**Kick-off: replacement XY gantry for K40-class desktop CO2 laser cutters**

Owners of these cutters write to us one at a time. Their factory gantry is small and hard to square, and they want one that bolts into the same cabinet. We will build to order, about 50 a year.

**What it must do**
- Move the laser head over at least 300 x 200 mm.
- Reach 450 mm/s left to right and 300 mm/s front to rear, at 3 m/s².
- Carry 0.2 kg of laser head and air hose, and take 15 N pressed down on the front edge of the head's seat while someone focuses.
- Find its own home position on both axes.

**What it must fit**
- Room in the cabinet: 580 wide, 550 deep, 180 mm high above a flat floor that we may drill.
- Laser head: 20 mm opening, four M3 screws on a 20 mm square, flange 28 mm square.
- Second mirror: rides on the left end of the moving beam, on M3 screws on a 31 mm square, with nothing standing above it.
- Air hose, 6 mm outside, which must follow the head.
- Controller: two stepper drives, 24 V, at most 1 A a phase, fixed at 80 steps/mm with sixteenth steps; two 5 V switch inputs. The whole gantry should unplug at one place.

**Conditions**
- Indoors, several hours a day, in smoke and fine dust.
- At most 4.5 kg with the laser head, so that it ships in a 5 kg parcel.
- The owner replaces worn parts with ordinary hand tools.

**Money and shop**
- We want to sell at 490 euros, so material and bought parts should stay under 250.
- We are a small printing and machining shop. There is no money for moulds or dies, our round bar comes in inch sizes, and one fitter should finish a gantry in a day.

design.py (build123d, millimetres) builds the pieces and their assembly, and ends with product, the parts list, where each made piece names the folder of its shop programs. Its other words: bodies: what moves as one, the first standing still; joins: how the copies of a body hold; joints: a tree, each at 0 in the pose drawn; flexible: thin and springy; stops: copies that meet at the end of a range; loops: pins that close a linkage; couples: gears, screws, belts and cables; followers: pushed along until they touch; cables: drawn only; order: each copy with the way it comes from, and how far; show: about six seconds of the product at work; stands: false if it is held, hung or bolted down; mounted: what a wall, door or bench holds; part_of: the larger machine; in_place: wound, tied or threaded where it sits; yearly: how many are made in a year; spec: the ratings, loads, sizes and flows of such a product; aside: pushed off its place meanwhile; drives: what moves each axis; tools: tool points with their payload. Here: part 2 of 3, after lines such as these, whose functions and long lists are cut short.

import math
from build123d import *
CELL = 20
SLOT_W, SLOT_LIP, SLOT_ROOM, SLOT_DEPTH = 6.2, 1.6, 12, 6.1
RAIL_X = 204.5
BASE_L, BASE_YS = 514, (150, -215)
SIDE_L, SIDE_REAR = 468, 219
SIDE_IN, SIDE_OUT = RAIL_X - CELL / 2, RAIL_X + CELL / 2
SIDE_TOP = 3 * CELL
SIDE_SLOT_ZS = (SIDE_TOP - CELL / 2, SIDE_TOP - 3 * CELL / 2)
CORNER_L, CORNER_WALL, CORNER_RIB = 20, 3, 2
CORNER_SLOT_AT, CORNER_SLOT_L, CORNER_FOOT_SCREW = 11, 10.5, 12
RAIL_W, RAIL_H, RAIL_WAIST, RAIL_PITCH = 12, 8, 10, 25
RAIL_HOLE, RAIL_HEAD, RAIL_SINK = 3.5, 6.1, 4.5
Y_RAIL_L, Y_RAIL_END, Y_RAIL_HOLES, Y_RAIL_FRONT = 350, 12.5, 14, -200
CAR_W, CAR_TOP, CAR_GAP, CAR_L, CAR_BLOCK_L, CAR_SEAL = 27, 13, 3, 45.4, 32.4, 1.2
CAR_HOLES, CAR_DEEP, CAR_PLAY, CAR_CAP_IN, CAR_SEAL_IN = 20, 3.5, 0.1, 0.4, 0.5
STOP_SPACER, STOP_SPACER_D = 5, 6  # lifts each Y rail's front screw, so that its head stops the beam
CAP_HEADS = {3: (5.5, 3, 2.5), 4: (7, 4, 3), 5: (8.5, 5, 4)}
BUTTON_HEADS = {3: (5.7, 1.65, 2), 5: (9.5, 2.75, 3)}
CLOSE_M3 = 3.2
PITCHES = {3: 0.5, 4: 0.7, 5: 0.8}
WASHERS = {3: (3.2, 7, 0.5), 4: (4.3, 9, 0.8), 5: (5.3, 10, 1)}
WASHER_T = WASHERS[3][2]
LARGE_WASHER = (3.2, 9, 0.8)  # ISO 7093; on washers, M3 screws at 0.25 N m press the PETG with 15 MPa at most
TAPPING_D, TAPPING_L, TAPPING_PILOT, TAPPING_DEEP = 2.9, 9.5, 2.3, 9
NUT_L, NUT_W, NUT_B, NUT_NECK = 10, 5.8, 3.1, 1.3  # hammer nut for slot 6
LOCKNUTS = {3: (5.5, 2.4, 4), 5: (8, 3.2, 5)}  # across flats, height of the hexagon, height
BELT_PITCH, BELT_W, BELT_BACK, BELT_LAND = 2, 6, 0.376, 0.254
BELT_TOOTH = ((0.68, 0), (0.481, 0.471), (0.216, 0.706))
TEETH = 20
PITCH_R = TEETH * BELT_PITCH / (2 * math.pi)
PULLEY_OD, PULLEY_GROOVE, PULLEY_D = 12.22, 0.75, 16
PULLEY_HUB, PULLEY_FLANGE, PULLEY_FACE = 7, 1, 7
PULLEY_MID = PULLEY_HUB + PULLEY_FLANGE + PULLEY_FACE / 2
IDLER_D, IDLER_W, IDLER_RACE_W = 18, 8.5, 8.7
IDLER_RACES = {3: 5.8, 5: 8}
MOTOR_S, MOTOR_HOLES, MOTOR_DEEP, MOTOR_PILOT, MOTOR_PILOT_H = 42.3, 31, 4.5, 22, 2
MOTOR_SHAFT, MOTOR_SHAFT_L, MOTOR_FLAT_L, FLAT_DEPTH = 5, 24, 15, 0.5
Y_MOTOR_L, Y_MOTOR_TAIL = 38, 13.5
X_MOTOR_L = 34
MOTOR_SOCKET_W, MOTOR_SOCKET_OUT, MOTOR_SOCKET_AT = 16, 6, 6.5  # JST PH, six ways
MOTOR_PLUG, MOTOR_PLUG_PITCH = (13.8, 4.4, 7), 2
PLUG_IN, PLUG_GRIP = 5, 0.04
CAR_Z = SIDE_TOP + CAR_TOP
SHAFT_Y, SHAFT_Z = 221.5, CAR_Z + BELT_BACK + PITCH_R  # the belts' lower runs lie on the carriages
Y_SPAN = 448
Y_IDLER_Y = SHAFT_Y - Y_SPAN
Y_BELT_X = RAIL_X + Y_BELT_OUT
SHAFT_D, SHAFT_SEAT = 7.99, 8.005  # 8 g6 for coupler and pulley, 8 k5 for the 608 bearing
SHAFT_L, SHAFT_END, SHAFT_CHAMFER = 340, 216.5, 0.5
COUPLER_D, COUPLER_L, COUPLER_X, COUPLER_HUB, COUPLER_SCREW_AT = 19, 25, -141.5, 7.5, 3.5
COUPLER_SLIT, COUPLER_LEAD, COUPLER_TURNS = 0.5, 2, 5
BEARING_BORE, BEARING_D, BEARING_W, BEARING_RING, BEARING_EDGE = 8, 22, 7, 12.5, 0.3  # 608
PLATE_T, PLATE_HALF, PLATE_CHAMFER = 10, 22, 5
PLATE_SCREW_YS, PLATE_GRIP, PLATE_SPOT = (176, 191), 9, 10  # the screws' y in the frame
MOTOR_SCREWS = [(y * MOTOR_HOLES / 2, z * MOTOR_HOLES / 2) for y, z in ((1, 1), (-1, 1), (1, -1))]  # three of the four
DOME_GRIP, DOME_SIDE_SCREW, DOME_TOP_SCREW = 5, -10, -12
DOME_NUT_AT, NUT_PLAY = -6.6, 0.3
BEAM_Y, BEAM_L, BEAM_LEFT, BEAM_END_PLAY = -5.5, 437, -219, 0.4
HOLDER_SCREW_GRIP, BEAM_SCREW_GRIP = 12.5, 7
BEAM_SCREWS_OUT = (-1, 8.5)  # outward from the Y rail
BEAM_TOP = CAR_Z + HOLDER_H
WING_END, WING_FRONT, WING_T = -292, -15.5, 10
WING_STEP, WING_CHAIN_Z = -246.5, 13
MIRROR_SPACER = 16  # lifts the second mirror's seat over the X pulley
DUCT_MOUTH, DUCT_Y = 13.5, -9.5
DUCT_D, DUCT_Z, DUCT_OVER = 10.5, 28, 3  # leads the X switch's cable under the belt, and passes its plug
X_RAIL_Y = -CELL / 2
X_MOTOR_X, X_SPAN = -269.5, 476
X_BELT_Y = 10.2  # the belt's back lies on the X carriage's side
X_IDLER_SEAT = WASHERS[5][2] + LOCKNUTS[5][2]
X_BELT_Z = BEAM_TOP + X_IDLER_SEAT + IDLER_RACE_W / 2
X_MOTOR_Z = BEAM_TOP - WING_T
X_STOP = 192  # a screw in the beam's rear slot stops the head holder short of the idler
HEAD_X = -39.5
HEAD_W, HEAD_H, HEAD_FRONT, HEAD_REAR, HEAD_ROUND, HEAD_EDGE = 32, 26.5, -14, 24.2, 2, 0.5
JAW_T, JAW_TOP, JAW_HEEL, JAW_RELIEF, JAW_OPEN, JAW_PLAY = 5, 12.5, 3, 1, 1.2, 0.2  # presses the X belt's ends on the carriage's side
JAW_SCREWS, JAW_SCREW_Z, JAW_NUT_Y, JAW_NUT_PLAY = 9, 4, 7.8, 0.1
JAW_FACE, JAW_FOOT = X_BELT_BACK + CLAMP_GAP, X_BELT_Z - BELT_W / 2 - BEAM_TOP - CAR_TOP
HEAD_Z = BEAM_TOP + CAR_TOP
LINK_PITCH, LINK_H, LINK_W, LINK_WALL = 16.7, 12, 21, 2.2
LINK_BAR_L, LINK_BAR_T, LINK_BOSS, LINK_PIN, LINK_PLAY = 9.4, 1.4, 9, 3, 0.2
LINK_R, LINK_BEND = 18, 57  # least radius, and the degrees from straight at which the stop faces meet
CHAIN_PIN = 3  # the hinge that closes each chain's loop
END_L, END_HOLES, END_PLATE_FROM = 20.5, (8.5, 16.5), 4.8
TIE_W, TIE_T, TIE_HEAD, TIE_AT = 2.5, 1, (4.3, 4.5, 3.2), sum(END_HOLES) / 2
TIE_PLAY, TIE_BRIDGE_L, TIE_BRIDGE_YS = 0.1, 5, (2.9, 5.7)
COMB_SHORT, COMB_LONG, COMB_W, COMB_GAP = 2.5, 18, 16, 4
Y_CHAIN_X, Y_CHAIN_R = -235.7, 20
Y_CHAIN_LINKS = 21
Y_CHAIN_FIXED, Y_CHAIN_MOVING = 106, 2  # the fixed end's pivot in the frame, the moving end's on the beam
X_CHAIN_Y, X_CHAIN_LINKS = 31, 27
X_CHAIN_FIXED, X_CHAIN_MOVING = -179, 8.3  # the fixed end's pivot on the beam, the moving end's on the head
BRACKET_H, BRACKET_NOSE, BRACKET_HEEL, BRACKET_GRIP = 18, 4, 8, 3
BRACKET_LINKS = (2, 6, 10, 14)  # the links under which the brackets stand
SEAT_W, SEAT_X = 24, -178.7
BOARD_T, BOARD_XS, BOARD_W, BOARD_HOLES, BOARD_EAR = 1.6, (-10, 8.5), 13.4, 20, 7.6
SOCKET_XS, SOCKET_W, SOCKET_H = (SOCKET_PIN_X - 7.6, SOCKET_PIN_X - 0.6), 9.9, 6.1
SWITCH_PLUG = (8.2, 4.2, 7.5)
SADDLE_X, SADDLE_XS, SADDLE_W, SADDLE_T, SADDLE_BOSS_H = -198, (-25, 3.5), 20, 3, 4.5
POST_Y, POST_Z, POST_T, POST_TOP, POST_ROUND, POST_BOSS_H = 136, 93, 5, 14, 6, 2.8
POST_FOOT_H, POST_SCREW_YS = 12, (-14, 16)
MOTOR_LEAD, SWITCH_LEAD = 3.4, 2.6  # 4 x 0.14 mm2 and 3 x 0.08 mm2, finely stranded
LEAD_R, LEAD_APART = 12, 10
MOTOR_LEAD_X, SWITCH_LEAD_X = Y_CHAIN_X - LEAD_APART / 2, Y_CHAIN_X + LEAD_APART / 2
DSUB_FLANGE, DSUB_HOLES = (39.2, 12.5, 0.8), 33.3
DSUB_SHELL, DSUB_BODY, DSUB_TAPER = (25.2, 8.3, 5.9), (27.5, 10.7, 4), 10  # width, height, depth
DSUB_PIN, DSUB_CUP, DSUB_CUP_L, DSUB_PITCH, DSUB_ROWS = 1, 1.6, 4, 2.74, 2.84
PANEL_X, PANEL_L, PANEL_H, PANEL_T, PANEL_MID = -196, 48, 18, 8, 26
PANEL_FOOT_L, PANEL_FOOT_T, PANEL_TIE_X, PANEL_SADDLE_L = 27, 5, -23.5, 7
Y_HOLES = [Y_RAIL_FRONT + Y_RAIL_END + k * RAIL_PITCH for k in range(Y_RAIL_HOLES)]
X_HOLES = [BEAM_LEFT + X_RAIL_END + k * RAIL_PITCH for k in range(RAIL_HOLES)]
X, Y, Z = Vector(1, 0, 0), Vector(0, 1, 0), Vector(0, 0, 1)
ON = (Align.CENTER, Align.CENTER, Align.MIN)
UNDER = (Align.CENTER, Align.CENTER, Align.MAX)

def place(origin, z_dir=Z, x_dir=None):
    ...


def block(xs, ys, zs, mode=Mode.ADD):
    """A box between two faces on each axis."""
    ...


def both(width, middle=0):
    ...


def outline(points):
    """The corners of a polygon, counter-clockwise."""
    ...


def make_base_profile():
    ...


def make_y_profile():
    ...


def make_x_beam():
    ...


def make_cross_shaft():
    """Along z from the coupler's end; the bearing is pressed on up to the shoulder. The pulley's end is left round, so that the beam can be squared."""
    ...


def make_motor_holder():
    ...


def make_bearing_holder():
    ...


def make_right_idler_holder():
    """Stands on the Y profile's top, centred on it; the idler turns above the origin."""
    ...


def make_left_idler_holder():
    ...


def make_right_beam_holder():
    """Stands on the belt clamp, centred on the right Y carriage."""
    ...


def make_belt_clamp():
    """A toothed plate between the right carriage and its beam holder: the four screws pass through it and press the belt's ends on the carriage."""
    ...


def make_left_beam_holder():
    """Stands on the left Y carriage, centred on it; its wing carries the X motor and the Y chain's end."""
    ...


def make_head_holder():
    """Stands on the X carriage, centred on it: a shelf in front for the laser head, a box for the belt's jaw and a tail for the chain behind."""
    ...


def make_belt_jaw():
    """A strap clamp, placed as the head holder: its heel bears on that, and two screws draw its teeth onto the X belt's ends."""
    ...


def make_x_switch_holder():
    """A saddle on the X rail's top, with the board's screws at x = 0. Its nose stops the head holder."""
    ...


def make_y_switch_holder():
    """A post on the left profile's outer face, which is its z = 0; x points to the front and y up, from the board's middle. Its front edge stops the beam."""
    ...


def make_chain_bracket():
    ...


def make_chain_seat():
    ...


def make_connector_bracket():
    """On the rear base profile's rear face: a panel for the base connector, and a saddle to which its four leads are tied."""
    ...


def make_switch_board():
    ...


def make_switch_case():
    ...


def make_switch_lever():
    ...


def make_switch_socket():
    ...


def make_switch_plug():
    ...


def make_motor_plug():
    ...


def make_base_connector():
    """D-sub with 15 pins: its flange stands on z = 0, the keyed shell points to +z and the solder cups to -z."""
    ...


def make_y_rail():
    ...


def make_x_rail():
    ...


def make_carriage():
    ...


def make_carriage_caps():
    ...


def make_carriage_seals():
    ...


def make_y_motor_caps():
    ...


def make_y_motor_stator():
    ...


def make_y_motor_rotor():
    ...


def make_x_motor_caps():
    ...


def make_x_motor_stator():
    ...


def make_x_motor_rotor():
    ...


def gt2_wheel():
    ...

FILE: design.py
def make_pulley(bore):
    """The hub's end is z = 0; its set screws lie along x and y."""
    with BuildPart() as pulley:
        Cylinder(PULLEY_D / 2, PULLEY_HUB + PULLEY_FLANGE, align=ON)
        with Locations((0, 0, PULLEY_MID + PULLEY_FACE / 2)):
            Cylinder(PULLEY_D / 2, PULLEY_FLANGE, align=ON)
        extrude(Pos(0, 0, PULLEY_MID) * gt2_wheel(), amount=PULLEY_FACE / 2, both=True)
        with Locations(Rot(180, 0, 0)):
            CounterSinkHole(bore / 2, bore / 2 + 0.3, counter_sink_angle=90)
        with Locations(*[place((0, 0, PULLEY_HUB / 2), way) for way in (X, Y)]):
            Cylinder(1.5, PULLEY_D, align=ON, mode=Mode.SUBTRACT)
    return pulley.part


def make_idler_wheel(bore):
    with BuildPart() as wheel:
        for side in (1, -1):
            with Locations(place((0, 0, side * PULLEY_FACE / 2), side * Z)):
                Cylinder(IDLER_D / 2, (IDLER_W - PULLEY_FACE) / 2, align=ON)
        extrude(gt2_wheel(), amount=PULLEY_FACE / 2, both=True)
        Hole(IDLER_RACES[bore] / 2 + 0.04)
        Cylinder(IDLER_RACES[bore] / 2 + 0.74, 2.1, mode=Mode.SUBTRACT)  # ball track
    return wheel.part


def make_idler_race(bore):
    with BuildPart() as race:
        Cylinder(IDLER_RACES[bore] / 2, IDLER_RACE_W)
        Cylinder(IDLER_RACES[bore] / 2 + 0.7, 2)  # the balls
        Hole(bore / 2 + 0.01)
    return race.part


def make_belt(span):
    """Round a pulley at the origin and an idler at x = span."""
    def point(s, out):
        r, wrap = PITCH_R + out, math.pi * PITCH_R
        s %= 2 * (span + wrap)
        way = 1 if s < span + wrap else -1
        s %= span + wrap
        turn = max(s - span, 0) / PITCH_R
        return (span / 2 + way * (min(s, span) - span / 2 + r * math.sin(turn)), way * r * math.cos(turn))

    tooth = [(-u, depth) for u, depth in BELT_TOOTH] + list(BELT_TOOTH[::-1])
    teeth = Wire.make_polygon([point(k * BELT_PITCH + u, -BELT_LAND - depth) for k in range(span + TEETH) for u, depth in tooth])
    with BuildSketch() as back:
        with Locations((span / 2, 0)):
            SlotCenterToCenter(span, 2 * (PITCH_R + BELT_BACK))
    with BuildPart() as belt:
        extrude(Pos(0, 0, -BELT_W / 2) * Face(back.wire(), [teeth]), amount=BELT_W, dir=Z)
    return belt.part


COUPLER_SCREWS = [(z, way) for z in (COUPLER_SCREW_AT, COUPLER_L - COUPLER_SCREW_AT) for way in (Y, X)]


def make_coupler():
    """Helical beam coupling: the 5 bore at z = 0, the 8 bore at the far end."""
    turn = Helix(COUPLER_LEAD, COUPLER_LEAD, COUPLER_D / 2 - 2)
    with BuildPart() as slit:
        with BuildSketch(Plane.XZ):
            with Locations((COUPLER_D / 2 - 2, 0)):
                Rectangle(7, COUPLER_SLIT)
        sweep(path=turn, is_frenet=True)
    with BuildPart() as coupler:
        Cylinder(COUPLER_D / 2, COUPLER_L, align=ON)
        chamfer(coupler.edges().filter_by(GeomType.CIRCLE), 0.7)
        with Locations(Rot(180, 0, 0)):
            CounterSinkHole(MOTOR_SHAFT / 2, MOTOR_SHAFT / 2 + 0.3, counter_sink_angle=90)
        with Locations((0, 0, COUPLER_L)):
            CounterSinkHole(BEARING_BORE / 2, BEARING_BORE / 2 + 0.3, COUPLER_HUB, 90)
        with Locations((0, 0, COUPLER_L / 2)):
            Cylinder(4.5, COUPLER_L - 2 * COUPLER_HUB + 1, mode=Mode.SUBTRACT)
        with Locations(*[place((0, 0, z), way) for z, way in COUPLER_SCREWS]):
            Cylinder(2, COUPLER_D, align=ON, mode=Mode.SUBTRACT)
        for k in range(COUPLER_TURNS):
            with Locations(Location((0, 0, COUPLER_HUB + k * COUPLER_LEAD), (0, 0, -90))):
                add(slit.part, mode=Mode.SUBTRACT)
    return coupler.part


def ring(bore, d, h):
    with BuildPart() as tube:
        Cylinder(d / 2, h, align=ON)
        Hole(bore / 2)
    return tube.part


def make_bearing_inner():
    with BuildPart() as inner:
        add(ring(BEARING_BORE, BEARING_RING, BEARING_W))
        chamfer(inner.edges().filter_by(GeomType.CIRCLE).group_by(SortBy.RADIUS)[0], BEARING_EDGE)
    return inner.part


def make_bearing_outer():
    with BuildPart() as outer:
        add(ring(BEARING_RING + 0.1, BEARING_D, BEARING_W))
        chamfer(outer.edges().filter_by(GeomType.CIRCLE).group_by(SortBy.RADIUS)[-1], BEARING_EDGE)
        for z in (0, BEARING_W - 0.3):  # the shields lie below the rings' faces
            with Locations((0, 0, z)):
                Cylinder(BEARING_D / 2 - 1.5, 0.3, align=ON, mode=Mode.SUBTRACT)
    return outer.part


def make_angle_connector():
    """Die-cast 20 x 20 angle: its legs lie along x and z."""
    with BuildPart() as angle:
        with BuildSketch(Plane.XZ):
            Polygon((0, 0), (CORNER_L, 0), (CORNER_L, CORNER_WALL), (CORNER_WALL, CORNER_L), (0, CORNER_L), align=None)
        extrude(amount=CELL / 2, both=True)
        block((CORNER_WALL, CORNER_L), both(CELL - 2 * CORNER_RIB), (CORNER_WALL, CORNER_L), Mode.SUBTRACT)
        for face in (Plane((CORNER_SLOT_AT, 0, 0), X, Z), Plane((0, 0, CORNER_SLOT_AT), Z, X)):
            with BuildSketch(face):
                SlotOverall(CORNER_SLOT_L, 5.3)
            extrude(amount=CORNER_WALL, mode=Mode.SUBTRACT)
    return angle.part


# ---------------------------------------------------------------- drag chains: they run along x and curl toward +z

LINK_LEAN = LINK_H / 2 * math.tan(math.radians(LINK_BEND / 2))
LINK_SPLIT = LINK_W - LINK_WALL  # across the planes between the inner and the outer cheeks
LINK_IN = LINK_W - 2 * LINK_WALL


def link_joint(x, pins):
    """One half of a joint at x: inner cheeks with pins, or outer cheeks with holes."""
    with Locations(place((x, 0, 0), Y)):
        Cylinder(LINK_BOSS / 2, LINK_W)
        if pins:
            for side in (1, -1):
                with Locations((0, 0, side * (LINK_SPLIT + LINK_WALL - LINK_PLAY) / 2)):
                    Cylinder(LINK_BOSS / 2 + LINK_PLAY, LINK_WALL, mode=Mode.SUBTRACT)
            Cylinder(LINK_PIN / 2, LINK_W)
        else:
            Cylinder(LINK_BOSS / 2 + LINK_PLAY, LINK_SPLIT + LINK_PLAY, mode=Mode.SUBTRACT)
            Cylinder(LINK_PIN / 2 + LINK_PLAY / 4, LINK_W, mode=Mode.SUBTRACT)


STOP_FACES = [(0.05 + LINK_LEAN, LINK_H / 2), (0.05, 0), (0.05, -LINK_H / 2)]  # they meet below when straight, above at the least radius


def make_chain_link():
    with BuildPart() as link:
        with BuildSketch(Plane.XZ):
            Polygon(*STOP_FACES, *[(LINK_PITCH - x, z) for x, z in STOP_FACES[::-1]], align=None)
        extrude(amount=LINK_W / 2, both=True)
        link_joint(0, False)
        link_joint(LINK_PITCH, True)
        bar = both(LINK_BAR_L, LINK_PITCH / 2)
        for xs, high in (((-LINK_PITCH, bar[0]), LINK_H), (bar, LINK_H - 2 * LINK_BAR_T), ((bar[1], 2 * LINK_PITCH), LINK_H)):
            block(xs, both(LINK_IN), both(high), Mode.SUBTRACT)
    return link.part


TIE_FLOOR = TIE_PLAY + TIE_T - LINK_H / 2


def end_link(pins, side, comb, bridges=False):
    """Reaches along +x from its pivot, with the screwed plate above (side 1) or below; a cable tie passes under the bridges."""
    plate = (side * (LINK_H / 2 - LINK_BAR_T), side * LINK_H / 2)
    with BuildPart() as end:
        with BuildSketch(Plane.XZ):
            Polygon(*outline([*STOP_FACES[::side], (END_HOLES[0], -side * LINK_H / 2), (END_L, plate[0] - 2 * side), (END_L, plate[1])]), align=None)
        extrude(amount=LINK_W / 2, both=True)
        link_joint(0, pins)
        block((-END_L, END_L), both(LINK_IN), both(LINK_H), Mode.SUBTRACT)
        block((END_PLATE_FROM, END_L), both(LINK_IN), plate)
        for way in (1, -1) if comb else ():
            block((END_L, END_L + comb), (way * COMB_GAP / 2, way * COMB_W / 2), plate)
        with Locations(*[(at, 0, 0) for at in END_HOLES]):
            Cylinder(CLOSE_M3 / 2, LINK_H, mode=Mode.SUBTRACT)
        if bridges:
            block(both(TIE_W + 2 * TIE_PLAY, TIE_AT), both(LINK_IN), plate, Mode.SUBTRACT)
            for way in (1, -1):
                block(both(TIE_BRIDGE_L, TIE_AT), [way * y for y in TIE_BRIDGE_YS], (TIE_FLOOR, -MOTOR_LEAD / 2))
    return end.part


def make_cable_tie():
    """Drawn up round the leads and the bridges or saddle that they lie on, and cut off at its head."""
    top = MOTOR_LEAD / 2
    with BuildPart() as tie:
        with BuildSketch(Plane.YZ):
            with Locations((0, (top + TIE_FLOOR) / 2)):
                RectangleRounded(LEAD_APART + MOTOR_LEAD + 2 * TIE_T, top - TIE_FLOOR + 2 * TIE_T, 2 * TIE_T)
                RectangleRounded(LEAD_APART + MOTOR_LEAD, top - TIE_FLOOR, TIE_T, mode=Mode.SUBTRACT)
        extrude(amount=TIE_W / 2, both=True)
        with Locations((0, 0, top + TIE_T)):
            Box(*TIE_HEAD, align=ON)
    return tie.part


def chain_slopes(links, reach, rise, radius):
    """The links' slopes in degrees along a run, a quarter bend, an upright, a quarter bend and a return run that ends at (reach, rise)."""
    def turned(s, start, length):  # a link's share of the bend that begins at start
        def area(u):
            return min(max(u, 0), length) ** 2 / (2 * length) + max(u - length, 0)
        return (area(s + LINK_PITCH - start) - area(s - start)) / LINK_PITCH

    bend, upright = math.pi / 2 * radius, rise - 2 * radius
    run = (links * LINK_PITCH + reach - 2 * bend - upright) / 2
    for _ in range(40):
        slopes = [90 * (turned(k * LINK_PITCH, run, bend) + turned(k * LINK_PITCH, run + bend + upright, bend)) for k in range(links)]
        x, z = chain_pivots(slopes)[-1]
        run, bend, upright = run + (reach - x) / 2, bend * rise / z, upright * rise / z
    return slopes


def chain_pivots(slopes):
    pivots = [(0, 0)]
    for slope in map(math.radians, slopes):
        pivots.append((pivots[-1][0] + LINK_PITCH * math.cos(slope), pivots[-1][1] + LINK_PITCH * math.sin(slope)))
    return pivots


def y_chain_slopes(y=0):
    """The loop rolls up to the front stop: it needs reach + rise + (pi - 2) x LINK_R there, and the links have that length."""
    return chain_slopes(Y_CHAIN_LINKS, Y_CHAIN_FIXED - BEAM_Y - Y_CHAIN_MOVING - y, Y_CHAIN_RISE, Y_CHAIN_R)


def x_chain_slopes(x=0):
    """Without the last link, which lies flat on the head holder's tail."""
    return chain_slopes(X_CHAIN_LINKS - 1, HEAD_X + X_CHAIN_MOVING + LINK_PITCH - X_CHAIN_FIXED + x, X_CHAIN_RISE, X_CHAIN_RISE / 2)


Y_CHAIN_RISE, X_CHAIN_RISE = CAR_Z + WING_CHAIN_Z - LINK_H, HEAD_Z + HEAD_H - BEAM_TOP
Y_PIVOTS, X_PIVOTS = chain_pivots(y_chain_slopes()), chain_pivots([*x_chain_slopes(), 180])


def link_places(pivots):
    return [place((a[0], 0, a[1]), (a[1] - b[1], 0, b[0] - a[0]), (b[0] - a[0], 0, b[1] - a[1])) for a, b in zip(pivots, pivots[1:])]


def make_y_chain_fixed_end():
    return end_link(True, -1, COMB_SHORT, bridges=True)


def make_y_chain_moving_end():
    return end_link(False, -1, 0, bridges=True)


def make_x_chain_fixed_end():
    return end_link(True, -1, COMB_LONG)


def make_x_chain_moving_end():
    return end_link(False, 1, COMB_SHORT)


# ---------------------------------------------------------------- fasteners


def screw(d, length, head, key):
    """head: its outline as (radius, height) from the bearing face to the crown."""
    tip, top = 0.12 * d, head[-1][1]
    with BuildPart() as part:
        with BuildSketch(Plane.XZ):
            Polygon((0, -length), (d / 2 - tip, -length), (d / 2, tip - length), (d / 2, 0), *head, (0, top), align=None)
        revolve(axis=Axis.Z)
        with BuildSketch(Plane.XY.offset(top)):
            RegularPolygon(key / 2, 6, major_radius=False)
        extrude(amount=-0.55 * top, mode=Mode.SUBTRACT)
    return part.part


def make_cap_screw(d, length):
    across, high, key = CAP_HEADS[d]
    return screw(d, length, [(across / 2, 0), (across / 2, 0.9 * high), (0.45 * across, high)], key)


def make_button_screw(d, length):
    across, high, key = BUTTON_HEADS[d]
    return screw(d, length, [(across / 2, 0), (across / 2, 0.15 * high), (0.45 * across, 0.4 * high), (0.34 * across, 0.75 * high),
                             (0.21 * across, high)], key)


def make_set_screw(d, length):
    with BuildPart() as part:
        Cylinder(d / 2, length, align=UNDER)
        chamfer(part.edges().sort_by(Axis.Z)[0], 0.12 * d)
        with BuildSketch():
            RegularPolygon(d / 4, 6, major_radius=False)
        extrude(amount=-0.39 * length, mode=Mode.SUBTRACT)
    return part.part


def make_tapping_screw():
    with BuildPart() as part:
        with BuildSketch(Plane.XZ):
            shank = [(0, -TAPPING_L), (0.3, -TAPPING_L), (TAPPING_D / 2, 2.3 - TAPPING_L), (TAPPING_D / 2, 0)]
            Polygon(*shank, (2.75, 0), (2.75, 1.4), (1.8, 2.4), (0, 2.4), align=None)
        revolve(axis=Axis.Z)
        with Locations((0, 0, 2.4)), PolarLocations(0, 2, angular_range=180):
            Box(3, 0.6, 1.3, align=UNDER, mode=Mode.SUBTRACT)
    return part.part


def make_hammer_nut(d):
    """Its shoulders bear under the lips at z = 0; the slot runs along x."""
    with BuildPart() as nut:
        with BuildSketch() as head:
            Rectangle(NUT_W, NUT_L)
            fillet([v for v in head.vertices() if v.X * v.Y > 0], 0.45 * NUT_W)
        extrude(amount=-NUT_B)
        with BuildSketch(Plane.YZ) as flank:
            Rectangle(NUT_L, NUT_B, align=(Align.CENTER, Align.MAX))
            chamfer(flank.vertices().group_by(Axis.Y)[0], 1)
        extrude(amount=NUT_W, both=True, mode=Mode.INTERSECT)
        with BuildSketch() as neck:
            Rectangle(NUT_W, NUT_W)
            fillet([v for v in neck.vertices() if v.X * v.Y > 0], 0.45 * NUT_W)
        extrude(amount=NUT_NECK)
        Hole(d / 2)
    return nut.part


def make_locknut(d):
    flats, hexagon, high = LOCKNUTS[d]
    with BuildPart() as nut:
        with BuildSketch():
            RegularPolygon(flats / 2, 6, major_radius=False)
        extrude(amount=hexagon)
        with Locations((0, 0, hexagon)):
            Cone(0.47 * flats, 0.4 * flats, high - hexagon, align=ON)
        Hole(d / 2)
    return nut.part


def make_washer(d):
    return ring(*WASHERS[d])


def make_motor_washer():
    return ring(*LARGE_WASHER)


def make_stop_spacer():
    return ring(CLOSE_M3, STOP_SPACER_D, STOP_SPACER)


def make_mirror_spacer():
    return ring(CLOSE_M3, STOP_SPACER_D, MIRROR_SPACER)


# ---------------------------------------------------------------- places

SIDES = (-1, 1)
BEAM = Pos(0, BEAM_Y, 0)
Y_CARS = [place((side * RAIL_X, BEAM_Y, SIDE_TOP), Z, Y) for side in SIDES]
X_CAR = BEAM * Pos(HEAD_X, X_RAIL_Y, BEAM_TOP)
HEAD = X_CAR * Pos(0, 0, CAR_TOP)
Y_MOTOR = place((PLATE_T - SIDE_IN, SHAFT_Y, SHAFT_Z), -X, Y)
X_MOTOR = BEAM * Pos(X_MOTOR_X, X_BELT_Y, X_MOTOR_Z)
Y_PULLEY = Y_MOTOR * Pos(0, 0, Y_BELT_X - PULLEY_MID - SIDE_IN + PLATE_T)
X_PULLEY = X_MOTOR * Pos(0, 0, X_BELT_Z - PULLEY_MID - X_MOTOR_Z)
SHAFT_PULLEY = place((Y_BELT_X - PULLEY_MID, SHAFT_Y, SHAFT_Z), X, Y)
COUPLER = place((COUPLER_X, SHAFT_Y, SHAFT_Z), X, -Y)
BEARING = place((SIDE_IN - PLATE_T, SHAFT_Y, SHAFT_Z), X)
Y_IDLERS = [place((side * Y_BELT_X, Y_IDLER_Y, SHAFT_Z), side * X, Y) for side in SIDES]
X_IDLER = BEAM * Pos(X_MOTOR_X + X_SPAN, X_BELT_Y, X_BELT_Z)
POST = place((-SIDE_OUT, POST_Y, POST_Z), -X, -Y)
SADDLE = BEAM * Pos(SADDLE_X, X_RAIL_Y, BEAM_TOP + RAIL_H)
BOARDS = [POST * Pos(0, 0, POST_T + POST_BOSS_H), SADDLE * Pos(0, 0, SADDLE_T + SADDLE_BOSS_H)]
SWITCHES = [board * Pos(0, 0, BOARD_T) for board in BOARDS]
SWITCH_PLUGS = [switch * place((SOCKET_XS[0] + PLUG_IN, 0, SOCKET_H / 2), -X, -Y) for switch in SWITCHES]
MOTOR_PLUGS = [motor * place((0, PLUG_IN - MOTOR_S / 2 - MOTOR_SOCKET_OUT, MOTOR_SOCKET_AT - length), -Y, X)
               for motor, length in ((Y_MOTOR, Y_MOTOR_L), (X_MOTOR, X_MOTOR_L))]
Y_CHAIN = place((Y_CHAIN_X, Y_CHAIN_FIXED, LINK_H / 2), Z, -Y)
X_CHAIN = BEAM * Pos(X_CHAIN_FIXED, X_CHAIN_Y, BEAM_TOP + LINK_H / 2)
Y_FIXED_END, X_FIXED_END = (start * Rot(0, 0, 180) for start in (Y_CHAIN, X_CHAIN))
Y_MOVING_END, X_MOVING_END = (start * place((pivots[-1][0], 0, pivots[-1][1]), -Z, -X)
                              for start, pivots in ((Y_CHAIN, Y_PIVOTS), (X_CHAIN, X_PIVOTS)))
CORNERS = [(face, way, y) for face, way in ((-SIDE_IN, X), (SIDE_IN, -X), (-SIDE_OUT, -X)) for y in BASE_YS]
PANEL = Pos(PANEL_X, BASE_YS[0] + CELL / 2, CELL / 2)
CONNECTOR = PANEL * place((0, PANEL_MID, 0), X, -Y)
TIES = [Y_FIXED_END * Pos(TIE_AT, 0, 0), Y_MOVING_END * Pos(TIE_AT, 0, 0), PANEL * Pos(PANEL_TIE_X, PANEL_MID, 0)]
JAW_AXES = [HEAD * place((x, 0, JAW_SCREW_Z), Y, Z) for x in both(JAW_SCREWS)]
BRACKET_XS = [X_CHAIN_FIXED + (k + 0.5) * LINK_PITCH for k in BRACKET_LINKS]

# Screws into hammer nuts: the point on the profile's face, the face's normal, the slot's direction
CORNER_FIXINGS = [(Vector(x, y, CELL) + way * CORNER_FOOT_SCREW, Z, X) for x, way, y in CORNERS]
CORNER_FIXINGS += [(Vector(x, y, SIDE_SLOT_ZS[1]), way, Y) for x, way, y in CORNERS]
Y_RAIL_FIXINGS = [(Vector(side * RAIL_X, y, SIDE_TOP), Z, Y) for y in Y_HOLES[1:] for side in SIDES]
X_RAIL_FIXINGS = [(Vector(x, BEAM_Y + X_RAIL_Y, BEAM_TOP), Z, X) for x in X_HOLES]
STOP_FIXINGS = [(Vector(side * RAIL_X, Y_HOLES[0], SIDE_TOP), Z, Y) for side in SIDES]
PLATE_FIXINGS = [(Vector(side * SIDE_IN, y, z), -side * X, Y) for side, rows in ((-1, SIDE_SLOT_ZS), (1, SIDE_SLOT_ZS[:1])) for z in rows
                 for y in PLATE_SCREW_YS]
DOME_FIXINGS = [(Vector(side * RAIL_X, Y_IDLER_Y + DOME_TOP_SCREW, SIDE_TOP), Z, Y) for side in SIDES]
DOME_FIXINGS += [(Vector(side * SIDE_IN, Y_IDLER_Y + DOME_SIDE_SCREW, SIDE_SLOT_ZS[0]), -side * X, Y) for side in SIDES]
POST_FIXINGS = [(Vector(-SIDE_OUT, POST_Y + y, SIDE_SLOT_ZS[0]), -X, Y) for y in POST_SCREW_YS]
BEAM_FIXINGS = [(Vector(side * (RAIL_X + out), BEAM_Y + way * CELL, BEAM_TOP - CELL / 2), way * Y, X)
                for way in SIDES for side in SIDES for out in BEAM_SCREWS_OUT]
BRACKET_FIXINGS = [(Vector(x, BEAM_Y + CELL, BEAM_TOP - CELL / 2), Y, X) for x in (SEAT_X, *BRACKET_XS)]
TENSION_FIXING = [(Vector(X_MOTOR_X + X_SPAN, BEAM_Y + X_BELT_Y, BEAM_TOP), Z, X)]
X_STOP_FIXING = [(Vector(X_STOP, BEAM_Y + CELL / 2, BEAM_TOP), Z, X)]
PANEL_FIXING = [(PANEL.position - X * PANEL_FOOT_L / 2, Y, X)]


def heads(fixings, grip):
    return [place(point + normal * grip, normal) for point, normal, _ in fixings]


def nuts(fixings):
    return [place(point - normal * SLOT_LIP, normal, slot) for point, normal, slot in fixings]


def on_shaft(hub, z, way, shaft, length, flat):
    """A set screw whose point bears on the shaft, or on its flat."""
    return hub * place(Z * z + way * (shaft / 2 - FLAT_DEPTH * flat + length), way)


def square(pitch):
    return [Pos(x, y) for x in both(pitch) for y in both(pitch)]


MOTOR_WASHERS = [place((-SIDE_IN, SHAFT_Y + y, SHAFT_Z + z), -X) for y, z in MOTOR_SCREWS]
MOTOR_WASHERS += [X_MOTOR * at * Pos(0, 0, WING_T) for at in square(MOTOR_HOLES)]
CARRIAGE_WASHERS = [car * at * Pos(0, 0, CAR_TOP + HOLDER_SCREW_GRIP) for car in Y_CARS for at in square(CAR_HOLES)]
HEAD_WASHERS = [HEAD * at * Pos(0, 0, HEAD_H) for at in square(CAR_HOLES)]
JAW_WASHERS = [at * Pos(0, 0, JAW_FACE + JAW_T) for at in JAW_AXES]
BOARD_WASHERS = [switch * Pos(0, y) for switch in SWITCHES for y in both(BOARD_HOLES)]
END_SCREWS = [end * place((at, 0, side * (LINK_H / 2 - LINK_BAR_T)), -side * Z)
              for end, side in ((Y_MOVING_END, -1), (X_FIXED_END, -1), (X_MOVING_END, 1)) for at in END_HOLES]

if __name__ == "__main__":
    base, y_profile, y_rail, angle = make_base_profile(), make_y_profile(), make_y_rail(), make_angle_connector()
    carriage, caps, seals = make_carriage(), make_carriage_caps(), make_carriage_seals()
    pulley, y_belt, y_wheel, y_race, bracket = make_pulley(MOTOR_SHAFT), make_belt(Y_SPAN), make_idler_wheel(3), make_idler_race(3), make_chain_bracket()
    board, case, lever, socket = make_switch_board(), make_switch_case(), make_switch_lever(), make_switch_socket()
    switch_plug, motor_plug, motor_washer = make_switch_plug(), make_motor_plug(), make_motor_washer()
    nut3, nut4, nut5, locknut3 = make_hammer_nut(3), make_hammer_nut(4), make_hammer_nut(5), make_locknut(3)
    m3x8, m3x14, m3x16, m3x30 = (make_cap_screw(3, length) for length in (8, 14, 16, 30))
    m4x12, m5x8, m5x10 = make_cap_screw(4, 12), make_cap_screw(5, 8), make_cap_screw(5, 10)
    button3x25, button5x8, button5x14 = make_button_screw(3, 25), make_button_screw(5, 8), make_button_screw(5, 14)
    tapping, washer, spacer, tie = make_tapping_screw(), make_washer(3), make_stop_spacer(), make_cable_tie()
    link, mirror_spacer = make_chain_link(), make_mirror_spacer()
    set3x5, set3x3, set4x5 = make_set_screw(3, 5), make_set_screw(3, 3), make_set_screw(4, 5)

    assembly = Compound(children=[
        *[place((SIDE_OUT - BASE_L, y, CELL / 2), X, Y) * base for y in BASE_YS],  # Base profile
        *[place((side * RAIL_X, SIDE_REAR - SIDE_L, SIDE_TOP - CELL), Y, Z) * y_profile for side in SIDES],  # Y profile
        *[place((x, y, CELL), Z, way) * angle for x, way, y in CORNERS],  # Angle connector
        *[at * button5x8 for at in heads(CORNER_FIXINGS, CORNER_WALL)],  # Corner screw
        *[at * nut5 for at in nuts(CORNER_FIXINGS)],  # Corner nut
        *[place((side * RAIL_X, Y_RAIL_FRONT, SIDE_TOP), Z, Y) * y_rail for side in SIDES],  # Y rail
        *[at * carriage for at in Y_CARS],  # Y carriage
        *[at * caps for at in Y_CARS],  # Y carriage caps
        *[at * seals for at in Y_CARS],  # Y carriage seals
        *[at * m3x8 for at in heads(Y_RAIL_FIXINGS, RAIL_H - RAIL_SINK)],  # Y rail screw
        *[at * nut3 for at in nuts(Y_RAIL_FIXINGS)],  # Y rail nut
        *[at * spacer for at in heads(STOP_FIXINGS, RAIL_H - RAIL_SINK)],  # Stop spacer
        *[at * m3x14 for at in heads(STOP_FIXINGS, RAIL_H - RAIL_SINK + STOP_SPACER)],  # Stop screw
        *[at * nut3 for at in nuts(STOP_FIXINGS)],  # Stop nut
        Pos(-SIDE_IN, SHAFT_Y, SHAFT_Z) * make_motor_holder(),  # Motor holder-1
        Pos(SIDE_IN, SHAFT_Y, SHAFT_Z) * make_bearing_holder(),  # Bearing holder-1
        *[at * button5x14 for at in heads(PLATE_FIXINGS, PLATE_GRIP)],  # Rear holder screw
        *[at * nut5 for at in nuts(PLATE_FIXINGS)],  # Rear holder nut
        Y_MOTOR * make_y_motor_caps(),  # Y motor caps-1
        Y_MOTOR * make_y_motor_stator(),  # Y motor stator-1
        Y_MOTOR * make_y_motor_rotor(),  # Y motor rotor-1
        X_MOTOR * make_x_motor_caps(),  # X motor caps-1
        X_MOTOR * make_x_motor_stator(),  # X motor stator-1
        X_MOTOR * make_x_motor_rotor(),  # X motor rotor-1
        *[at * motor_washer for at in MOTOR_WASHERS],  # Motor washer
        *[at * Pos(0, 0, LARGE_WASHER[2]) * m3x14 for at in MOTOR_WASHERS[:3]],  # Motor screw
        *[at * Pos(0, 0, LARGE_WASHER[2]) * mirror_spacer for at in MOTOR_WASHERS[3:]],  # Mirror spacer
        *[at * Pos(0, 0, LARGE_WASHER[2] + MIRROR_SPACER) * m3x30 for at in MOTOR_WASHERS[3:]],  # Mirror screw
        *[at * motor_plug for at in MOTOR_PLUGS],  # Motor plug
        *[at * pulley for at in (Y_PULLEY, X_PULLEY)],  # Motor pulley
        *[on_shaft(at, PULLEY_HUB / 2, way, MOTOR_SHAFT, 5, way == Y) * set3x5 for at in (Y_PULLEY, X_PULLEY) for way in (Y, X)],  # Motor pulley set screw
        COUPLER * make_coupler(),  # Coupler-1
        *[on_shaft(COUPLER, z, way, MOTOR_SHAFT if z < COUPLER_HUB else SHAFT_D, 5, way == Y) * set4x5 for z, way in COUPLER_SCREWS],  # Coupler set screw
        place((SHAFT_END - SHAFT_L, SHAFT_Y, SHAFT_Z), X, -Y) * make_cross_shaft(),  # Cross shaft-1
        BEARING * make_bearing_inner(),  # Bearing inner ring-1
        BEARING * make_bearing_outer(),  # Bearing outer ring-1
        SHAFT_PULLEY * make_pulley(BEARING_BORE),  # Shaft pulley-1
        *[on_shaft(SHAFT_PULLEY, PULLEY_HUB / 2, way, SHAFT_D, 3, False) * set3x3 for way in (Y, X)],  # Shaft pulley set screw
        Pos(-RAIL_X, Y_IDLER_Y, SIDE_TOP) * make_left_idler_holder(),  # Left idler holder-1
        Pos(RAIL_X, Y_IDLER_Y, SIDE_TOP) * make_right_idler_holder(),  # Right idler holder-1
        *[at * m5x10 for at in heads(DOME_FIXINGS, DOME_GRIP)],  # Idler holder screw
        *[at * nut5 for at in nuts(DOME_FIXINGS)],  # Idler holder nut
        *[at * y_wheel for at in Y_IDLERS],  # Y idler
        *[at * y_race for at in Y_IDLERS],  # Y idler race
        *[place((side * SIDE_OUT, Y_IDLER_Y, SHAFT_Z), side * X) * button3x25 for side in SIDES],  # Y idler screw
        *[place((side * (RAIL_X + DOME_NUT_AT), Y_IDLER_Y, SHAFT_Z), -side * X, Y) * locknut3 for side in SIDES],  # Y idler nut
        *[place((side * Y_BELT_X, SHAFT_Y, SHAFT_Z), -X, -Y) * y_belt for side in SIDES],  # Y belt
        Pos(-RAIL_X, BEAM_Y, CAR_Z) * make_left_beam_holder(),  # Left beam holder-1
        Pos(RAIL_X, BEAM_Y, CAR_Z) * make_right_beam_holder(),  # Right beam holder-1
        Pos(RAIL_X, BEAM_Y, CAR_Z) * make_belt_clamp(),  # Belt clamp-1
        *[at * washer for at in CARRIAGE_WASHERS],  # Carriage washer
        *[at * Pos(0, 0, WASHER_T) * m3x16 for at in CARRIAGE_WASHERS],  # Carriage screw

        place((BEAM_LEFT, BEAM_Y, BEAM_TOP - CELL / 2), X, Y) * make_x_beam(),  # X beam-1
        *[at * m4x12 for at in heads(BEAM_FIXINGS, BEAM_SCREW_GRIP)],  # Beam screw
        *[at * nut4 for at in nuts(BEAM_FIXINGS)],  # Beam nut
        BEAM * Pos(BEAM_LEFT, X_RAIL_Y, BEAM_TOP) * make_x_rail(),  # X rail-1
        X_CAR * carriage,  # X carriage-1
        X_CAR * caps,  # X carriage caps-1
        X_CAR * seals,  # X carriage seals-1
        *[at * m3x8 for at in heads(X_RAIL_FIXINGS[1:], RAIL_H - RAIL_SINK)],  # X rail screw
        *[at * nut3 for at in nuts(X_RAIL_FIXINGS)],  # X rail nut
        X_IDLER * make_idler_wheel(5),  # X idler-1
        X_IDLER * make_idler_race(5),  # X idler race-1
        heads(TENSION_FIXING, X_IDLER_SEAT + IDLER_RACE_W)[0] * make_button_screw(5, 20),  # Tensioner screw-1
        heads(TENSION_FIXING, WASHERS[5][2])[0] * make_locknut(5),  # Tensioner locknut-1
        heads(TENSION_FIXING, 0)[0] * make_washer(5),  # Tensioner washer-1
        nuts(TENSION_FIXING)[0] * nut5,  # Tensioner nut-1
        heads(X_STOP_FIXING, WASHERS[4][2])[0] * make_cap_screw(4, 6),  # X stop screw-1
        heads(X_STOP_FIXING, 0)[0] * make_washer(4),  # X stop washer-1
        nuts(X_STOP_FIXING)[0] * nut4,  # X stop nut-1
        BEAM * Pos(X_MOTOR_X, X_BELT_Y, X_BELT_Z) * make_belt(X_SPAN),  # X belt-1
        HEAD * make_head_holder(),  # Head holder-1
        *[at * washer for at in HEAD_WASHERS],  # Head washer
        *[at * Pos(0, 0, WASHER_T) * m3x30 for at in HEAD_WASHERS],  # Head screw
        HEAD * make_belt_jaw(),  # Belt jaw-1
        *[at * washer for at in JAW_WASHERS],  # Jaw washer
        *[at * Pos(0, 0, WASHER_T) * m3x16 for at in JAW_WASHERS],  # Jaw screw
        *[at * place((0, 0, JAW_NUT_Y), -Z, X) * locknut3 for at in JAW_AXES],  # Jaw nut
        POST * make_y_switch_holder(),  # Y switch holder-1
        *[at * m5x10 for at in heads(POST_FIXINGS, POST_T)],  # Y switch holder screw
        *[at * nut5 for at in nuts(POST_FIXINGS)],  # Y switch holder nut
        SADDLE * make_x_switch_holder(),  # X switch holder-1
        heads(X_RAIL_FIXINGS[:1], RAIL_H + SADDLE_T)[0] * make_button_screw(3, 16),  # X switch holder screw-1
        *[at * board for at in BOARDS],  # Switch board
        *[at * case for at in SWITCHES],  # Microswitch
        *[at * lever for at in SWITCHES],  # Microswitch lever
        *[at * socket for at in SWITCHES],  # Switch socket
        *[at * switch_plug for at in SWITCH_PLUGS],  # Switch plug
        *[at * washer for at in BOARD_WASHERS],  # Board washer
        *[at * Pos(0, 0, WASHER_T) * tapping for at in BOARD_WASHERS],  # Board screw
        BEAM * Pos(SEAT_X, CELL, BEAM_TOP) * make_chain_seat(),  # Chain seat-1
        *[BEAM * Pos(x, CELL, BEAM_TOP) * bracket for x in BRACKET_XS],  # Chain bracket
        *[at * m5x8 for at in heads(BRACKET_FIXINGS, BRACKET_GRIP)],  # Bracket screw
        *[at * nut5 for at in nuts(BRACKET_FIXINGS)],  # Bracket nut
        *[Y_CHAIN * at * link for at in link_places(Y_PIVOTS)],  # Y chain link
        Y_FIXED_END * make_y_chain_fixed_end(),  # Y chain fixed end-1
        Y_MOVING_END * make_y_chain_moving_end(),  # Y chain moving end-1
        *[X_CHAIN * at * link for at in link_places(X_PIVOTS)],  # X chain link
        X_FIXED_END * make_x_chain_fixed_end(),  # X chain fixed end-1
        X_MOVING_END * make_x_chain_moving_end(),  # X chain moving end-1
        *[at * tapping for at in END_SCREWS],  # Chain screw
        PANEL * make_connector_bracket(),  # Connector bracket-1
        heads(PANEL_FIXING, PANEL_FOOT_T)[0] * m5x10,  # Connector bracket screw-1
        nuts(PANEL_FIXING)[0] * nut5,  # Connector bracket nut-1
        CONNECTOR * make_base_connector(),  # Base connector-1
        *[CONNECTOR * Pos(x, 0, DSUB_FLANGE[2]) * tapping for x in both(DSUB_HOLES)],  # Connector screw
        *[at * tie for at in TIES],  # Cable tie
    ])


# ---------------------------------------------------------------- product


def copies(name, *numbers):
    """copies("Nut", 4) are the first four, copies("Nut", 3, 4) the third and fourth."""
    first, last = numbers if len(numbers) > 1 else (1, numbers[0])
    return [f"{name}-{k}" for k in range(first, last + 1)]


def female(d, start, end):
    return {"male": False, "d": d, "pitch": PITCHES[d], "from": list(start), "to": list(end)}


def bought(name, material, finish, grams, *threads):
    return {"bought": name, "material": material, "finish": finish, "grams": grams, **({"threads": list(threads)} if threads else {})}


def printed(name, finish=None):
    return {name: {"folder": name.lower().replace(" ", "_"), "material": "PETG", "finish": finish or ORANGE}}


def hammer_nut(d):
    return bought(f"hammer nut for profile 20, slot 6, M{d}, steel", "mild steel", "zinc steel", {3: 1.4, 4: 1.2, 5: 1.0}[d],
                  female(d, (0, 0, NUT_NECK), (0, 0, -NUT_B)))


def guide(axis, length):
    name = f"profile rail and carriage miniature 12, long, {length} long, 3.72 kN"
    holes = [female(3, (x, y, CAR_TOP), (x, y, CAR_TOP - CAR_DEEP)) for x in both(CAR_HOLES) for y in both(CAR_HOLES)]
    return {f"{axis} rail": bought(name, "bearing steel", "ground steel", round(0.65 * length)),
            f"{axis} carriage": bought(name, "bearing steel", "ground steel", 50, *holes),
            f"{axis} carriage caps": bought(name, "acetal (POM)", "#2f7045 plastic", 3),
            f"{axis} carriage seals": bought(name, "TPU", "#c41e24 plastic", 1)}


def stepper(axis, name, grams):
    holes = [female(3, (x, y, 0), (x, y, -MOTOR_DEEP)) for x in both(MOTOR_HOLES) for y in both(MOTOR_HOLES)]
    return {f"{axis} motor caps": bought(name, "die-cast aluminium", "#6c6c6e paint", 56, *holes),
            f"{axis} motor stator": bought(name, "laminated steel", "#454547 paint", round(0.7 * (grams - 56))),
            f"{axis} motor rotor": bought(name, "stainless steel 303", "ground steel", round(0.3 * (grams - 56)))}


def timing_pulley(bore, grams):
    holes = [female(3, way * bore / 2 + Z * PULLEY_HUB / 2, way * PULLEY_D / 2 + Z * PULLEY_HUB / 2) for way in (X, Y)]
    return bought(f"timing pulley GT2, 20 teeth, 6 mm belt, bore {bore}", "aluminium 6061", "aluminium", grams, *holes)


def idler(axis, bore):
    name = f"idler pulley GT2, 20 teeth, 6 mm belt, bore {bore}, on two ball bearings"
    return {f"{axis} idler": bought(name, "aluminium 6061", "aluminium", 3), f"{axis} idler race": bought(name, "bearing steel", "ground steel", 1.5)}


def drag_chain(axis, links):
    name = f"drag chain 9 x 16, pitch {LINK_PITCH}, radius {LINK_R}, {links} links, with end links"
    return {f"{axis} chain {part}": bought(name, "PA6", "black plastic", 1.6) for part in ("link", "fixed end", "moving end")}


def bends(slopes):
    return [b - a for a, b in zip([0, *slopes], [*slopes, 180])]


def chain_joints(axis, fixed, moving, start, slopes):
    """The links hang on each other from both ends, between straight and the least radius."""
    bodies, joints = [fixed, *[f"{axis} link {k + 1}" for k in range(len(slopes))], moving], []
    for k, ((x, z), bend) in enumerate(zip(chain_pivots(slopes), bends(slopes))):
        way = 1 if k < CHAIN_PIN else -1
        carrier, link = bodies[k:k + 2][::way]
        joints.append({"name": f"{axis} chain {k}", "type": "hinge", "on": carrier, "moves": link, "at": spot(start, x, 0, z),
                       "axis": heading(start, -way * Y),
                       "range": [round(-bend, 3), round(LINK_BEND - bend, 3)], "limp": True})
    return joints[:CHAIN_PIN] + joints[:CHAIN_PIN:-1]


def chain_loop(axis, start):
    return {"between": [f"{axis} link {CHAIN_PIN}", f"{axis} link {CHAIN_PIN + 1}"], "at": spot(start, CHAIN_PIN * LINK_PITCH, 0, 0),
            "axis": heading(start, Y)}


def pose(x, y):
    """Both axes, and the chains as they roll with them."""
    values = {"x": round(x, 3), "y": round(y, 3)}
    for axis, slopes in (("x", x_chain_slopes), ("y", y_chain_slopes)):
        turns = [round(now - drawn, 3) for now, drawn in zip(bends(slopes(values[axis])), bends(slopes()))]
        values.update({f"{axis} chain {k}": turn for k, turn in enumerate(turns) if k != CHAIN_PIN})
    return values


def travel(corners, speed, stride):
    """Straight moves from corner to corner at a steady feed."""
    moves = []
    for a, b in zip(corners, corners[1:]):
        count = math.ceil(math.dist(a, b) / stride)
        moves += [{"move": pose(*(p + (q - p) * k / count for p, q in zip(a, b))), "seconds": math.dist(a, b) / speed / count, "steady": True}
                  for k in range(1, count + 1)]
    return moves


def put(names, way=Z, travel=120, **more):
    return {"put": names if isinstance(names, list) else [names], "from": list(way), "travel": travel, **more}


def drive_in(name, fixings, travel=25):
    """One step for each direction from which these screws come."""
    ways = {tuple(normal): None for _, normal, _ in fixings}
    return [put([f"{name}-{k + 1}" for k, fixing in enumerate(fixings) if tuple(fixing[1]) == way], way, travel) for way in ways]


def rail_screws(name, stations, middle, carriages, way):
    """The carriages are pushed along the rail for the screws that they cover."""
    covered = [f"{name}-{k + 1}" for k, at in enumerate(stations) if abs(at - middle) < CAR_L / 2 + RAIL_HEAD]
    return [put([n for n in copies(name, len(stations)) if n not in covered], Z, 20),
            put(covered, Z, 20, aside={car: list(way * 70) for car in carriages})]


def carriage_parts(axis, k):
    return [f"{axis} carriage-{k}", f"{axis} carriage caps-{k}", f"{axis} carriage seals-{k}"]


def motor_parts(axis):
    return [f"{axis} motor {part}-1" for part in ("caps", "stator", "rotor")]


def switch_steps(k, way):
    return [{"group": f"switch {k}", "steps": [put(f"Switch board-{k}"), put([f"Microswitch-{k}", f"Microswitch lever-{k}"], way, 15),
                                               put(f"Switch socket-{k}", way, 15)]},
            put(f"@switch {k}", way, 20), put(copies("Board washer", 2 * k - 1, 2 * k), way, 15),
            put(copies("Board screw", 2 * k - 1, 2 * k), way, 20)]


def spot(location, *point):
    return list((location * Pos(*point)).position)


def heading(location, way):
    return list((location * Pos(way)).position - location.position)


def on(body, *points):
    return [[body, list(point), list(way)] for point, way in points]


def leaves(housing, size):
    """Where the wires leave a plug, and which way."""
    return Vector(spot(housing, 0, 0, size[2])), Vector(heading(housing, Z))


def enters(housing, size):
    point, way = leaves(housing, size)
    return point, -way


def through_y_chain(x):
    """From the fixed end along the floor, round the loop and out at the moving end."""
    places = [Pos(x - Y_CHAIN_X, 0, 0) * Y_CHAIN * link for link in link_places(Y_PIVOTS)]
    return [[f"y link {k + 1}", spot(at, LINK_PITCH / 2, 0, 0), heading(at, X)] for k, at in enumerate(places)]


def from_connector(k):
    """The start of the k-th lead from the front: from the solder cups and under the tie, where the four lie side by side."""
    y = PANEL_MID - sum(BUNDLE) / 2 + sum(BUNDLE[:k]) + BUNDLE[k] / 2
    return [(Vector(spot(PANEL, x, y, 0)), -X) for x in (-DSUB_BODY[2] - DSUB_CUP_L, -PANEL_FOOT_L)]


def over_base(k, x, crest):
    """From the connector over the rear base profile, clear of its top at x = crest, and down into the Y chain's fixed end at x."""
    start, r, y = from_connector(k), LEAD_R, Y_CHAIN_FIXED + END_HOLES[1]
    return on("frame", *start, ((crest, start[-1][0].Y - 1.5 * r, CELL), Z - 2 * Y), ((crest, BASE_YS[0], LINK_H / 2 + 2 * r), -Y),
              (((x + crest) / 2, y + r, LINK_H / 2 + r), -Z), ((x, y, LINK_H / 2), -Y))


def y_motor_lead():
    """Round the connector's bracket and along the floor, up in front of the motor and over into its socket."""
    (x, y, z), r, floor, start = leaves(MOTOR_PLUGS[0], MOTOR_PLUG)[0], LEAD_R, MOTOR_LEAD / 2, from_connector(3)
    tied = start[-1][0]
    return on("frame", *start, ((tied.X - r, tied.Y + r, (tied.Z + floor) / 2), Y), ((tied.X, tied.Y + 2 * r, floor), X),
              ((x - r, tied.Y + 2 * r, floor), X), ((x, tied.Y + 2 * r, floor + r), Z), ((x, y - 2 * r, SIDE_TOP - r), Z), ((x, y - 2 * r, z), Z),
              ((x, y - r, z + r), Y), enters(MOTOR_PLUGS[0], MOTOR_PLUG))


def y_switch_lead():
    """Up behind the rear base profile."""
    (x, y, z), r, start = leaves(SWITCH_PLUGS[0], SWITCH_PLUG)[0], LEAD_R, from_connector(0)
    return on("frame", *start, (start[-1][0] + r * (Z - X), Z), ((x, y + r, z - r), Z), enters(SWITCH_PLUGS[0], SWITCH_PLUG))


def x_motor_lead():
    """Through the Y chain, and from its moving end under the motor to the socket."""
    r, x, high = LEAD_R, MOTOR_LEAD_X, LINK_H / 2 + Y_CHAIN_RISE
    far, end = BEAM_Y + Y_CHAIN_MOVING + END_L, leaves(MOTOR_PLUGS[1], MOTOR_PLUG)[0]
    beam = on("beam", ((x, far, high), Y), ((x, far + r, high - r), -Z), ((x, far, high - 2 * r), -Y), (end - 2 * r * Z, -Y), (end - r * (Y + Z), Z),
              (end, Y))
    return over_base(2, x, x - MOTOR_LEAD) + through_y_chain(x) + beam


def x_switch_lead():
    """Through the Y chain, and from its moving end up through the beam holder's duct."""
    x, high, duct = SWITCH_LEAD_X, LINK_H / 2 + Y_CHAIN_RISE, CAR_Z + DUCT_Z
    far, mouth = BEAM_Y + Y_CHAIN_MOVING + END_L - SWITCH_LEAD / 2, BEAM_Y + DUCT_Y - SWITCH_LEAD
    end, r = leaves(SWITCH_PLUGS[1], SWITCH_PLUG)[0], (duct - high) / 2
    beam = on("beam", ((x, far - LINK_PITCH, high), Y), ((x - SWITCH_LEAD / 2, far, high), Y), ((Y_CHAIN_X + SWITCH_LEAD / 2, far + r, high + r), Z),
              ((Y_CHAIN_X, far, duct), -Y), ((Y_CHAIN_X, mouth + r, duct), -Y), ((Y_CHAIN_X, mouth, duct + r), Z),
              ((Y_CHAIN_X + LEAD_R, end.Y, end.Z), X), (end, X))
    return over_base(1, x, MOTOR_LEAD_X + SWITCH_LEAD) + through_y_chain(x) + beam


BUNDLE = (SWITCH_LEAD, SWITCH_LEAD, MOTOR_LEAD, MOTOR_LEAD)  # Y switch, X switch, X motor, Y motor
ORANGE, GREY = "#f5702d plastic", "#9a9a9a plastic"
EXTRUSION = {"material": "aluminium 6063-T6", "finish": "aluminium"}
SWITCH = "subminiature microswitch with lever, 13 x 6, gold contacts, 0.1 A, angled PCB pins"
Y_BELT, X_BELT = (2 * span + TEETH * BELT_PITCH for span in (Y_SPAN, X_SPAN))
JOB = [(-110, 90), (190, 90), (190, -110), (-110, -110)]
Y_TORQUE, X_TORQUE = 400, 260  # N mm holding, at the rated current
CURRENT = 0.6  # of the rated current: the motors stay near 55 C, which the PETG holders bear

product = {
    "name": "Laser cutter XY gantry",
    "yearly": 50,
    "part_of": "K40 desktop CO2 laser cutter",
    "stands": False,
    # Bolted through the cabinet's floor by eight M5 into the lower slots and two M3 through the end link; these are left off
    "mounted": [*copies("Base profile", 2), "Y chain fixed end-1"],
    "pieces": {
        "Base profile": {"folder": "base_profile", **EXTRUSION},
        "Y profile": {"folder": "y_profile", **EXTRUSION},
        "X beam": {"folder": "x_beam", **EXTRUSION, "finish": "#8e8e90 anodised aluminium"},
        "Cross shaft": {"folder": "cross_shaft", "material": "aluminium 6061-T6", "finish": "aluminium"},
        **printed("Motor holder"), **printed("Bearing holder"), **printed("Left idler holder"), **printed("Right idler holder"),
        **printed("Left beam holder"), **printed("Right beam holder"), **printed("Head holder"),
        **printed("X switch holder"), **printed("Y switch holder"),
        **printed("Belt clamp", "black plastic"), **printed("Belt jaw", "black plastic"), **printed("Connector bracket", GREY),
        **printed("Chain seat", GREY), **printed("Chain bracket", GREY),
        "Switch board": {"folder": "switch_board", "material": "FR4", "finish": "#101a12 plastic"},
        **guide("Y", Y_RAIL_L), **guide("X", BEAM_L),
        **stepper("Y", "NEMA stepper motor 17, 42 x 38, D shaft 5 at both ends, JST PH socket, 0.40 N m, 1.5 A", 270),
        **stepper("X", "NEMA stepper motor 17, 42 x 34, D shaft 5, JST PH socket, 0.26 N m, 1.3 A", 220),
        "Motor pulley": timing_pulley(MOTOR_SHAFT, 6), "Shaft pulley": timing_pulley(BEARING_BORE, 4.7),
        **idler("Y", 3), **idler("X", 5),
        **{f"{axis} belt": {**bought(f"timing belt round-tooth 2 mm, 6 wide, open, {length} long", "rubber", "black rubber", 7), "flexible": True}
           for axis, length in (("Y", Y_BELT), ("X", X_BELT))},
        "Coupler": bought("helical beam coupling 19 x 25, bores 5 and 8", "aluminium 6061", "#3f72b0 anodised aluminium", 13,
                          *[female(4, Z * z + way * (MOTOR_SHAFT if z < COUPLER_HUB else BEARING_BORE) / 2, Z * z + way * COUPLER_D / 2)
                            for z, way in COUPLER_SCREWS]),
        "Bearing inner ring": {"bought": "BEARING 608"}, "Bearing outer ring": {"bought": "BEARING 608"},
        "Angle connector": bought("angle connector 20 x 20 for profile 20, slot 6", "aluminium A380", "black paint", 8),
        **drag_chain("Y", Y_CHAIN_LINKS), **drag_chain("X", X_CHAIN_LINKS),
        "Microswitch": bought(SWITCH, "pbt", "black plastic", 0.5),
        "Microswitch lever": bought(SWITCH, "stainless steel 301", "stainless steel", 0.1),
        "Switch socket": bought("JST XH socket S3B-XH-A-1, 3 ways, angled, 3 A", "PA6", "#3a3a3c plastic", 0.4),
        "Switch plug": bought("JST XH plug XHP-3, 3 ways, keyed, 3 A", "PA6", "white plastic", 0.3),
        "Base connector": bought("D-sub panel connector DA-15, 15 pins, solder cups, keyed, 5 A", "mild steel", "zinc steel", 8),
        "Cable tie": bought("cable tie 2.5 x 100, drawn up and cut off", "PA6", "black plastic", 0.2),
        "Motor plug": bought("JST PH plug PHR-6, 6 ways, keyed, 2 A", "PA6", "#55555a plastic", 0.3),
        **{name: hammer_nut(3) for name in ("Y rail nut", "X rail nut", "Stop nut")},
        **{name: hammer_nut(4) for name in ("Beam nut", "X stop nut")},
        **{name: hammer_nut(5) for name in ("Corner nut", "Rear holder nut", "Idler holder nut", "Tensioner nut", "Y switch holder nut",
                                            "Bracket nut", "Connector bracket nut")},
        "Tensioner locknut": bought("low nylon-insert nut DIN 985 M5", "mild steel", "zinc steel", 1.3, female(5, (0, 0, 0), (0, 0, LOCKNUTS[5][2]))),
        "Stop spacer": bought("aluminium round spacer M3 x 5, plain, outside 6", "aluminium 6061", "aluminium", 0.27),
        "Mirror spacer": bought("aluminium round spacer M3 x 16, plain, outside 6", "aluminium 6061", "aluminium", 0.87),
        "Motor washer": bought("large or penny washer ISO7093 M3, 9 x 0.8, zinc steel", "mild steel", "zinc steel", 0.35),
        **{name: {"bought": size} for name, size in {
            "Corner screw": "ISO7380 M5x8", "Y rail screw": "ISO4762 M3x8", "X rail screw": "ISO4762 M3x8", "Stop screw": "ISO4762 M3x14",
            "Motor pulley set screw": "ISO4026 M3x5", "Shaft pulley set screw": "ISO4026 M3x3", "Coupler set screw": "ISO4026 M4x5",
            "Motor screw": "ISO4762 M3x14", "Head screw": "ISO4762 M3x30", "Jaw screw": "ISO4762 M3x16", "X stop screw": "ISO4762 M4x6",
            "Mirror screw": "ISO4762 M3x30", "Board screw": "TAPPING 2.9x9.5", "Chain screw": "TAPPING 2.9x9.5", "Connector screw": "TAPPING 2.9x9.5",
        }.items()},
        **{name: {"bought": size, "finish": "zinc steel"} for name, size in {
            "Bracket screw": "ISO4762 M5x8", "Rear holder screw": "ISO7380 M5x14", "Connector bracket screw": "ISO4762 M5x10",
            "Board washer": "ISO7089 M3", "Carriage washer": "ISO7089 M3", "Head washer": "ISO7089 M3", "Jaw washer": "ISO7089 M3",
            "X stop washer": "ISO7089 M4", "Jaw nut": "ISO10511 M3",
            "Idler holder screw": "ISO4762 M5x10", "Y idler screw": "ISO7380 M3x25", "Y idler nut": "ISO10511 M3",
            "Carriage screw": "ISO4762 M3x16", "Beam screw": "ISO4762 M4x12", "Tensioner screw": "ISO7380 M5x20", "Tensioner washer": "ISO7089 M5",
            "Y switch holder screw": "ISO4762 M5x10", "X switch holder screw": "ISO7380 M3x16",
        }.items()},
    },
